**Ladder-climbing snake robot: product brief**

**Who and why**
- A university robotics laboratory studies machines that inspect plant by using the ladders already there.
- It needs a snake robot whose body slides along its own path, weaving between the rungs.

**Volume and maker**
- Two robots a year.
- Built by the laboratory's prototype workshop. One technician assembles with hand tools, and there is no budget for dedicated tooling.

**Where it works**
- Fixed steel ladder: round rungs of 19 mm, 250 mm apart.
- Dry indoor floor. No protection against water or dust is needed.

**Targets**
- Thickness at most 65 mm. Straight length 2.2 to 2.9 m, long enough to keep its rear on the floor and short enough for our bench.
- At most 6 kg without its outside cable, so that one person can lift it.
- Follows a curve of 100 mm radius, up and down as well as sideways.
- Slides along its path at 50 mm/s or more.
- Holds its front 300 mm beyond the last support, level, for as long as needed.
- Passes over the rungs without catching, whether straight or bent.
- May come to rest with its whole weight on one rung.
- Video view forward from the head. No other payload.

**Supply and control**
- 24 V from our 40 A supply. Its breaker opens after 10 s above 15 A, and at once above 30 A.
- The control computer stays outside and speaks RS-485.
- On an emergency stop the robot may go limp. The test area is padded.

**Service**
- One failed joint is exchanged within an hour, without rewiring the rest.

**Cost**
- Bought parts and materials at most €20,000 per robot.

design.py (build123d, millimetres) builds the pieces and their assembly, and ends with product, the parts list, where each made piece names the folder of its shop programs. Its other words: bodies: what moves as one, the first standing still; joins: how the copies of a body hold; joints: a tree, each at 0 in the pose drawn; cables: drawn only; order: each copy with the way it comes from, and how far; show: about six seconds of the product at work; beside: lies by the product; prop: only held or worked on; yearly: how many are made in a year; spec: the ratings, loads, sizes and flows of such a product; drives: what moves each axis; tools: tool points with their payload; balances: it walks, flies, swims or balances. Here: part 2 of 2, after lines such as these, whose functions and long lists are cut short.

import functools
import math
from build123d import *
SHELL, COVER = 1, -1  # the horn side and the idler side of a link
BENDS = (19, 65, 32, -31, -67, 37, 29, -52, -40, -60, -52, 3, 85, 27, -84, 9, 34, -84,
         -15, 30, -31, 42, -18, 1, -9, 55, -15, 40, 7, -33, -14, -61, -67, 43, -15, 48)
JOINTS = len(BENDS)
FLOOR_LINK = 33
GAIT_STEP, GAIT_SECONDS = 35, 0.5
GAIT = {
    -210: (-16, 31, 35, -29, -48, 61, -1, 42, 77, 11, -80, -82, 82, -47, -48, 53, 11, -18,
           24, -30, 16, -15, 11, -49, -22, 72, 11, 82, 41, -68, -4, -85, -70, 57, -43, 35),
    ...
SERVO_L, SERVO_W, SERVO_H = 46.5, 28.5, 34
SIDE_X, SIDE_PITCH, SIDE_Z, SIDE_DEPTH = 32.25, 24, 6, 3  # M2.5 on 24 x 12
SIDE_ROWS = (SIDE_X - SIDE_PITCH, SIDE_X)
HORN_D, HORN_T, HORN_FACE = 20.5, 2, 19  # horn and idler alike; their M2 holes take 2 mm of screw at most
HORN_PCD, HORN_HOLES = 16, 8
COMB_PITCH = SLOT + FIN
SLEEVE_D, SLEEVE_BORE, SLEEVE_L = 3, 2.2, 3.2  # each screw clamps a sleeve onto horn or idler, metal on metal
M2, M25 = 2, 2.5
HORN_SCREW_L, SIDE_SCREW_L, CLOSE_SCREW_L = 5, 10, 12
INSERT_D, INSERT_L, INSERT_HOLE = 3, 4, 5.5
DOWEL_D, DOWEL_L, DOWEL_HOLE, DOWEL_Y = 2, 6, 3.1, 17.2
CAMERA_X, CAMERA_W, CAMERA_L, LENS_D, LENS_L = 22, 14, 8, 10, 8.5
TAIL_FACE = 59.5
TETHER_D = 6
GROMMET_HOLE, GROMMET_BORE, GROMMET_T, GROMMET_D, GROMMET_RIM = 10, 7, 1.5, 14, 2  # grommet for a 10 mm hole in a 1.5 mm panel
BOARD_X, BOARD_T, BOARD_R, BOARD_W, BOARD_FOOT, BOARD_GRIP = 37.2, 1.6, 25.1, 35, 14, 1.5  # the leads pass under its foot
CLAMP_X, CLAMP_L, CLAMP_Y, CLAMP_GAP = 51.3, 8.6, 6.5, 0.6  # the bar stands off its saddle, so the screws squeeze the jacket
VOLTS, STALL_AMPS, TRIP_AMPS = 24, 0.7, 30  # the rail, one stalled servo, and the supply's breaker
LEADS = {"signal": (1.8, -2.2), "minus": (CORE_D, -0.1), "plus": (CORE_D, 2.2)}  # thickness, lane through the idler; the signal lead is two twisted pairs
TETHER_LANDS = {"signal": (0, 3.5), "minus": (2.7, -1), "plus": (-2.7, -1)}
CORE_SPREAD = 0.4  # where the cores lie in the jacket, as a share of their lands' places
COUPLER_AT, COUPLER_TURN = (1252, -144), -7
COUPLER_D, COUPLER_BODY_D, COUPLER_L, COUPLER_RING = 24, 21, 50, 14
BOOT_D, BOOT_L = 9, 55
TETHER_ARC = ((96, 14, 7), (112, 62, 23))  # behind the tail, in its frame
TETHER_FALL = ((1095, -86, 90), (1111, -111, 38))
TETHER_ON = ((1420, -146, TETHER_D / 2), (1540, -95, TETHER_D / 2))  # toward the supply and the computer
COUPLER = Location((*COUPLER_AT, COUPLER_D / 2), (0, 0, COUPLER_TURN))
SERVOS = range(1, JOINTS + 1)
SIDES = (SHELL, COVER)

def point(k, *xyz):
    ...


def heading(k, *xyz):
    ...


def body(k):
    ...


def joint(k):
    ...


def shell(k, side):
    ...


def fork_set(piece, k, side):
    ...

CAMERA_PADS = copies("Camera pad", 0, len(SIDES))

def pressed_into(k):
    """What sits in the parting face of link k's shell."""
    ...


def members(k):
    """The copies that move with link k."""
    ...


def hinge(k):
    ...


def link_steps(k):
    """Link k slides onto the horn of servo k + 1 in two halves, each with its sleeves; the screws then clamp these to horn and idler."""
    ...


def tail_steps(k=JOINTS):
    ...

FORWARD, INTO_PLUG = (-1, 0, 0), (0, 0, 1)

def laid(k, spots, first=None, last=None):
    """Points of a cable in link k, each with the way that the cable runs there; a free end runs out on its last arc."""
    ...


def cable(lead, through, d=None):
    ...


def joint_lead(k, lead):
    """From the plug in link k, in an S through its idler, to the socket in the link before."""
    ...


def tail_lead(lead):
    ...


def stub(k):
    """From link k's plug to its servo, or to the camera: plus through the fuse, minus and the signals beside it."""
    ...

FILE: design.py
def tether():
    """The jacketed cable from the clamp to the connector and on from there, and its cores between clamp and board."""
    floor, stripped = body(FLOOR_LINK), CLAMP_X - CLAMP_L / 2
    near, far = (list((COUPLER * Location((way * (COUPLER_L + BOOT_L), 0, 0))).position) for way in (-1, 1))
    along = list(Vector(1, 0, 0).rotate(Axis.Z, COUPLER_TURN))
    tail = laid(JOINTS, [(stripped, 0, 0), (TAIL_FACE + GROMMET_RIM, 0, 0)], (1, 0, 0), (1, 0, 0)) + [[body(JOINTS), point(JOINTS, *spot)] for spot in TETHER_ARC]
    cores = [cable(lead, laid(JOINTS, [(stripped, CORE_SPREAD * y, CORE_SPREAD * z), (BOARD_X + BOARD_T, y, z)], FORWARD, FORWARD)) for lead, (y, z) in TETHER_LANDS.items()]
    return [{"d": TETHER_D, "finish": "black rubber", "through": through} for through in (
        [*tail, *([floor, spot] for spot in TETHER_FALL), [floor, near, along]],
        [[floor, far, along], *([floor, spot] for spot in TETHER_ON)])] + cores


def climb(start, end):
    """The gait's steps from one shift to another."""
    step = GAIT_STEP if end > start else -GAIT_STEP
    return [{"move": {joint(k): GAIT[shift][k - 1] - BENDS[k - 1] for k in SERVOS}, "seconds": GAIT_SECONDS, "steady": True}
            for shift in range(start + step, end + step, step)]


def tapped(d, pitch, start, end):
    return {"male": False, "d": d, "pitch": pitch, "from": list(start), "to": list(end)}


def flange_threads(way):
    ring = [(HORN_PCD / 2 * math.cos(2 * math.pi * n / HORN_HOLES), HORN_PCD / 2 * math.sin(2 * math.pi * n / HORN_HOLES)) for n in range(HORN_HOLES)]
    return [tapped(M2, 0.4, (x, y, way * HORN_FACE), (x, y, way * (HORN_FACE - HORN_T))) for x, y in ring]


SIDE_THREADS = [tapped(M25, 0.45, (x, way * SERVO_W / 2, z), (x, way * (SERVO_W / 2 - SIDE_DEPTH), z))
                for x in SIDE_ROWS for z in (SIDE_Z, -SIDE_Z) for way in (1, -1)]
SERVO = "bus servo Dynamixel XH430-V350-R, 24 V 0.7 A, coreless motor, 353.5:1 spur gearbox, 12-bit absolute encoder, RS-485"
IDLER = "idler set HN12-I101 with hollow cap"
CAMERA = "miniature video camera 14 x 14 with lens, 5 to 36 V 0.6 W"
CONNECTOR = "round in-line plug and socket, 2 poles 24 V 30 A and 4 signal poles, keyed, with jacket clamps and sleeves"
JOINT_CONNECTOR = "flat in-line plug and socket, 2 poles 24 V 30 A and 4 signal poles, keyed, solder cups"
PRINTED = {"material": "ABS", "finish": "#1c1c1e plastic"}

product = {
    "name": "Ladder-climbing snake robot",
    "yearly": 2,
    "pieces": {
        "Link shell": {"folder": "link_shell", **PRINTED},
        "Link cover": {"folder": "link_cover", **PRINTED},
        "Nose cap": {"folder": "nose_cap", **PRINTED},
        "Upper head shell": {"folder": "upper_head_shell", **PRINTED},
        "Lower head shell": {"folder": "lower_head_shell", **PRINTED},
        "Tail shell": {"folder": "tail_shell", **PRINTED},
        "Tail cover": {"folder": "tail_cover", **PRINTED},
        "Tether clamp": {"folder": "tether_clamp", **PRINTED},
        "Tail board": {"folder": "tail_board", "material": "FR4", "finish": "green"},
        "Servo case": {"bought": SERVO, "material": "aluminium", "finish": "dark grey paint", "grams": 77, "threads": SIDE_THREADS},
        "Servo horn": {"bought": SERVO, "material": "aluminium", "finish": "dark grey paint", "grams": 5, "threads": flange_threads(1)},
        "Idler": {"bought": IDLER, "material": "aluminium", "finish": "aluminium", "grams": 2, "threads": flange_threads(-1)},
        "Idler cap": {"bought": IDLER, "material": "acetal (POM)", "finish": "black plastic", "grams": 0.3},
        "Bus plug": {"bought": "crimp plug JST EHR-4, 4 pins, 3 A", "material": "PA6", "finish": "white plastic", "grams": 0.4},
        "Joint plug": {"bought": JOINT_CONNECTOR, "material": "PA6", "finish": "black plastic", "grams": 1.2},
        "Joint socket": {"bought": JOINT_CONNECTOR, "material": "PA6", "finish": "black plastic", "grams": 1.6},
        "Lead fuse": {"bought": "axial fuse PICO II 1.5 A fast, 125 V, sleeved", "material": "PA6", "finish": "black rubber", "grams": 0.25},
        "Camera": {"bought": CAMERA, "material": "ABS", "finish": "black plastic", "grams": 3.5},
        "Camera glass": {"bought": CAMERA, "material": "glass", "finish": "clear", "grams": 0.1},
        "Camera pad": {"bought": "self-adhesive foam pad 7 x 12 x 1", "material": "foam", "finish": "black rubber"},
        "Grommet": {"bought": "rubber grommet for a 10 mm hole, 10 x 7, 1.5 mm panel", "material": "rubber", "finish": "black rubber", "grams": 0.68},
        "Tether plug": {"bought": CONNECTOR, "material": "zinc", "finish": "#26282a paint", "grams": 35},
        "Tether socket": {"bought": CONNECTOR, "material": "zinc", "finish": "#26282a paint", "grams": 35},
        "Fork sleeve": {"bought": f"compression sleeve M2, bore {SLEEVE_BORE}, outside {SLEEVE_D}, {SLEEVE_L} long", "material": "stainless steel 303", "finish": "stainless steel", "grams": 0.08},
        "Dowel": {"bought": f"ISO2338 {DOWEL_D}x{DOWEL_L}"},
        "Fork screw": {"bought": f"ISO4762 M2x{HORN_SCREW_L}", "finish": "blackened steel"},
        "Servo screw": {"bought": f"ISO4762 M2.5x{SIDE_SCREW_L}", "finish": "blackened steel"},
        "Closing screw": {"bought": f"ISO4762 M2x{CLOSE_SCREW_L}", "finish": "blackened steel"},
        "Insert": {"bought": f"INSERT M2x{INSERT_L}"},
        "Ladder": {"bought": "fixed steel ladder, 250 mm rise", "material": "mild steel S235", "finish": "grey paint", "grams": 4200, "prop": True},
    },
    "bodies": {body(k): members(k) for k in (FLOOR_LINK, *range(FLOOR_LINK), *range(FLOOR_LINK + 1, JOINTS + 1))},
    "joins": [*([name, shell(k, SHELL), "press"] for k in range(JOINTS + 1) for name in pressed_into(k)),
              *([name, shell(k, side), "press"] for k in range(JOINTS) for side in SIDES for name in fork_set("Fork sleeve", k, side)),
              *([name, "Camera-1", "glue"] for name in CAMERA_PADS),
              *([f"{piece}-{k}", f"Servo case-{k}", "press"] for k in SERVOS for piece in ("Idler cap", "Bus plug"))],
    "joints": [hinge(k) for k in (*range(FLOOR_LINK, 0, -1), *range(FLOOR_LINK + 1, JOINTS + 1))],
    # peak is the servo's stall torque at 24 V and 0.7 A; rated is what it holds for good in its shell, 0.3 A and 3 W; the speed is unloaded
    "drives": [{"joint": joint(k), "by": [f"Servo case-{k}", f"Servo horn-{k}"], "rated": 1.4, "peak": 3.3, "speed": 186, "brake": False} for k in SERVOS],
    "tools": [{"on": "Camera-1", "at": point(0, CAMERA_X - LENS_L, 0, 0), "payload_kg": 0}],  # it carries only its camera
    "balances": True,
    # Supply: one rail, 24 V from a 40 A supply off the robot; the stop button there opens its relay and cuts all drives.
    # The 36 servos take 10.7 A at their rated torque and 25.2 A if all stall. The supply's breaker latches off after 10 s above 15 A, at once above 30 A.
    # Trunk, 2 x 1.5 mm2 on 30 A contacts: tether -> in-line connector -> tail board (clamp diode, capacitors) -> joint leads 36 ... 1 -> head.
    # Each joint plug feeds its own servo, 0.7 A at stall, through a 1.5 A fuse, which opens before the stub and its 3 A pins are overloaded.
    # Motors and encoders: each on the bridge and processor inside its servo, reached by the RS-485 pair of the signal lead. No brakes, no fans.
    # Camera, 25 mA: from the head's plug through a like fuse; that plug holds the 120 ohm terminator, and a balun that puts the video on the second pair.
    # A joint lead is made up on the bench with its idler and cap threaded on. Nothing ties it between its plugs, so it twists over its whole length.
    "cables": [*tether(), *(tail_lead(lead) for lead in LEADS), *(joint_lead(k, lead) for k in SERVOS for lead in LEADS),
               *(wire for k in range(JOINTS + 1) for wire in stub(k))],
    "beside": ["Ladder-1", "Tether plug-1", "Tether socket-1"],  # the ladder is bolted to a frame of its own
    "order": [*tail_steps(), *(step for k in range(JOINTS - 1, -1, -1) for step in link_steps(k)),
              {"put": ["Tether plug-1", "Tether socket-1"], "from": [0, 0, 1], "travel": 30},
              {"put": ["Ladder-1"], "path": [[-15, 0, -100], [-20, 0, -65], [-20, 0, -18], [-150, 0, 0]]}],
    "show": [*climb(0, min(GAIT)), *climb(min(GAIT), max(GAIT)), *climb(max(GAIT), 0)],
    "spec": {"grams": 5400, "volts": VOLTS,
             "loads": [{"joint": joint(2), "newton_metres": 4},  # a stalled drive, and a fifth more
                       {"on": shell(2, COVER), "newtons": 57, "way": heading(2, 0, 0, 1)},  # all its weight on one rung
                       {"on": shell(2, COVER), "newtons": 57, "way": heading(2, 0, -1, 0), "at": point(2, 18, 27, -1.5 * COMB_PITCH)}]},  # and on one fin
}
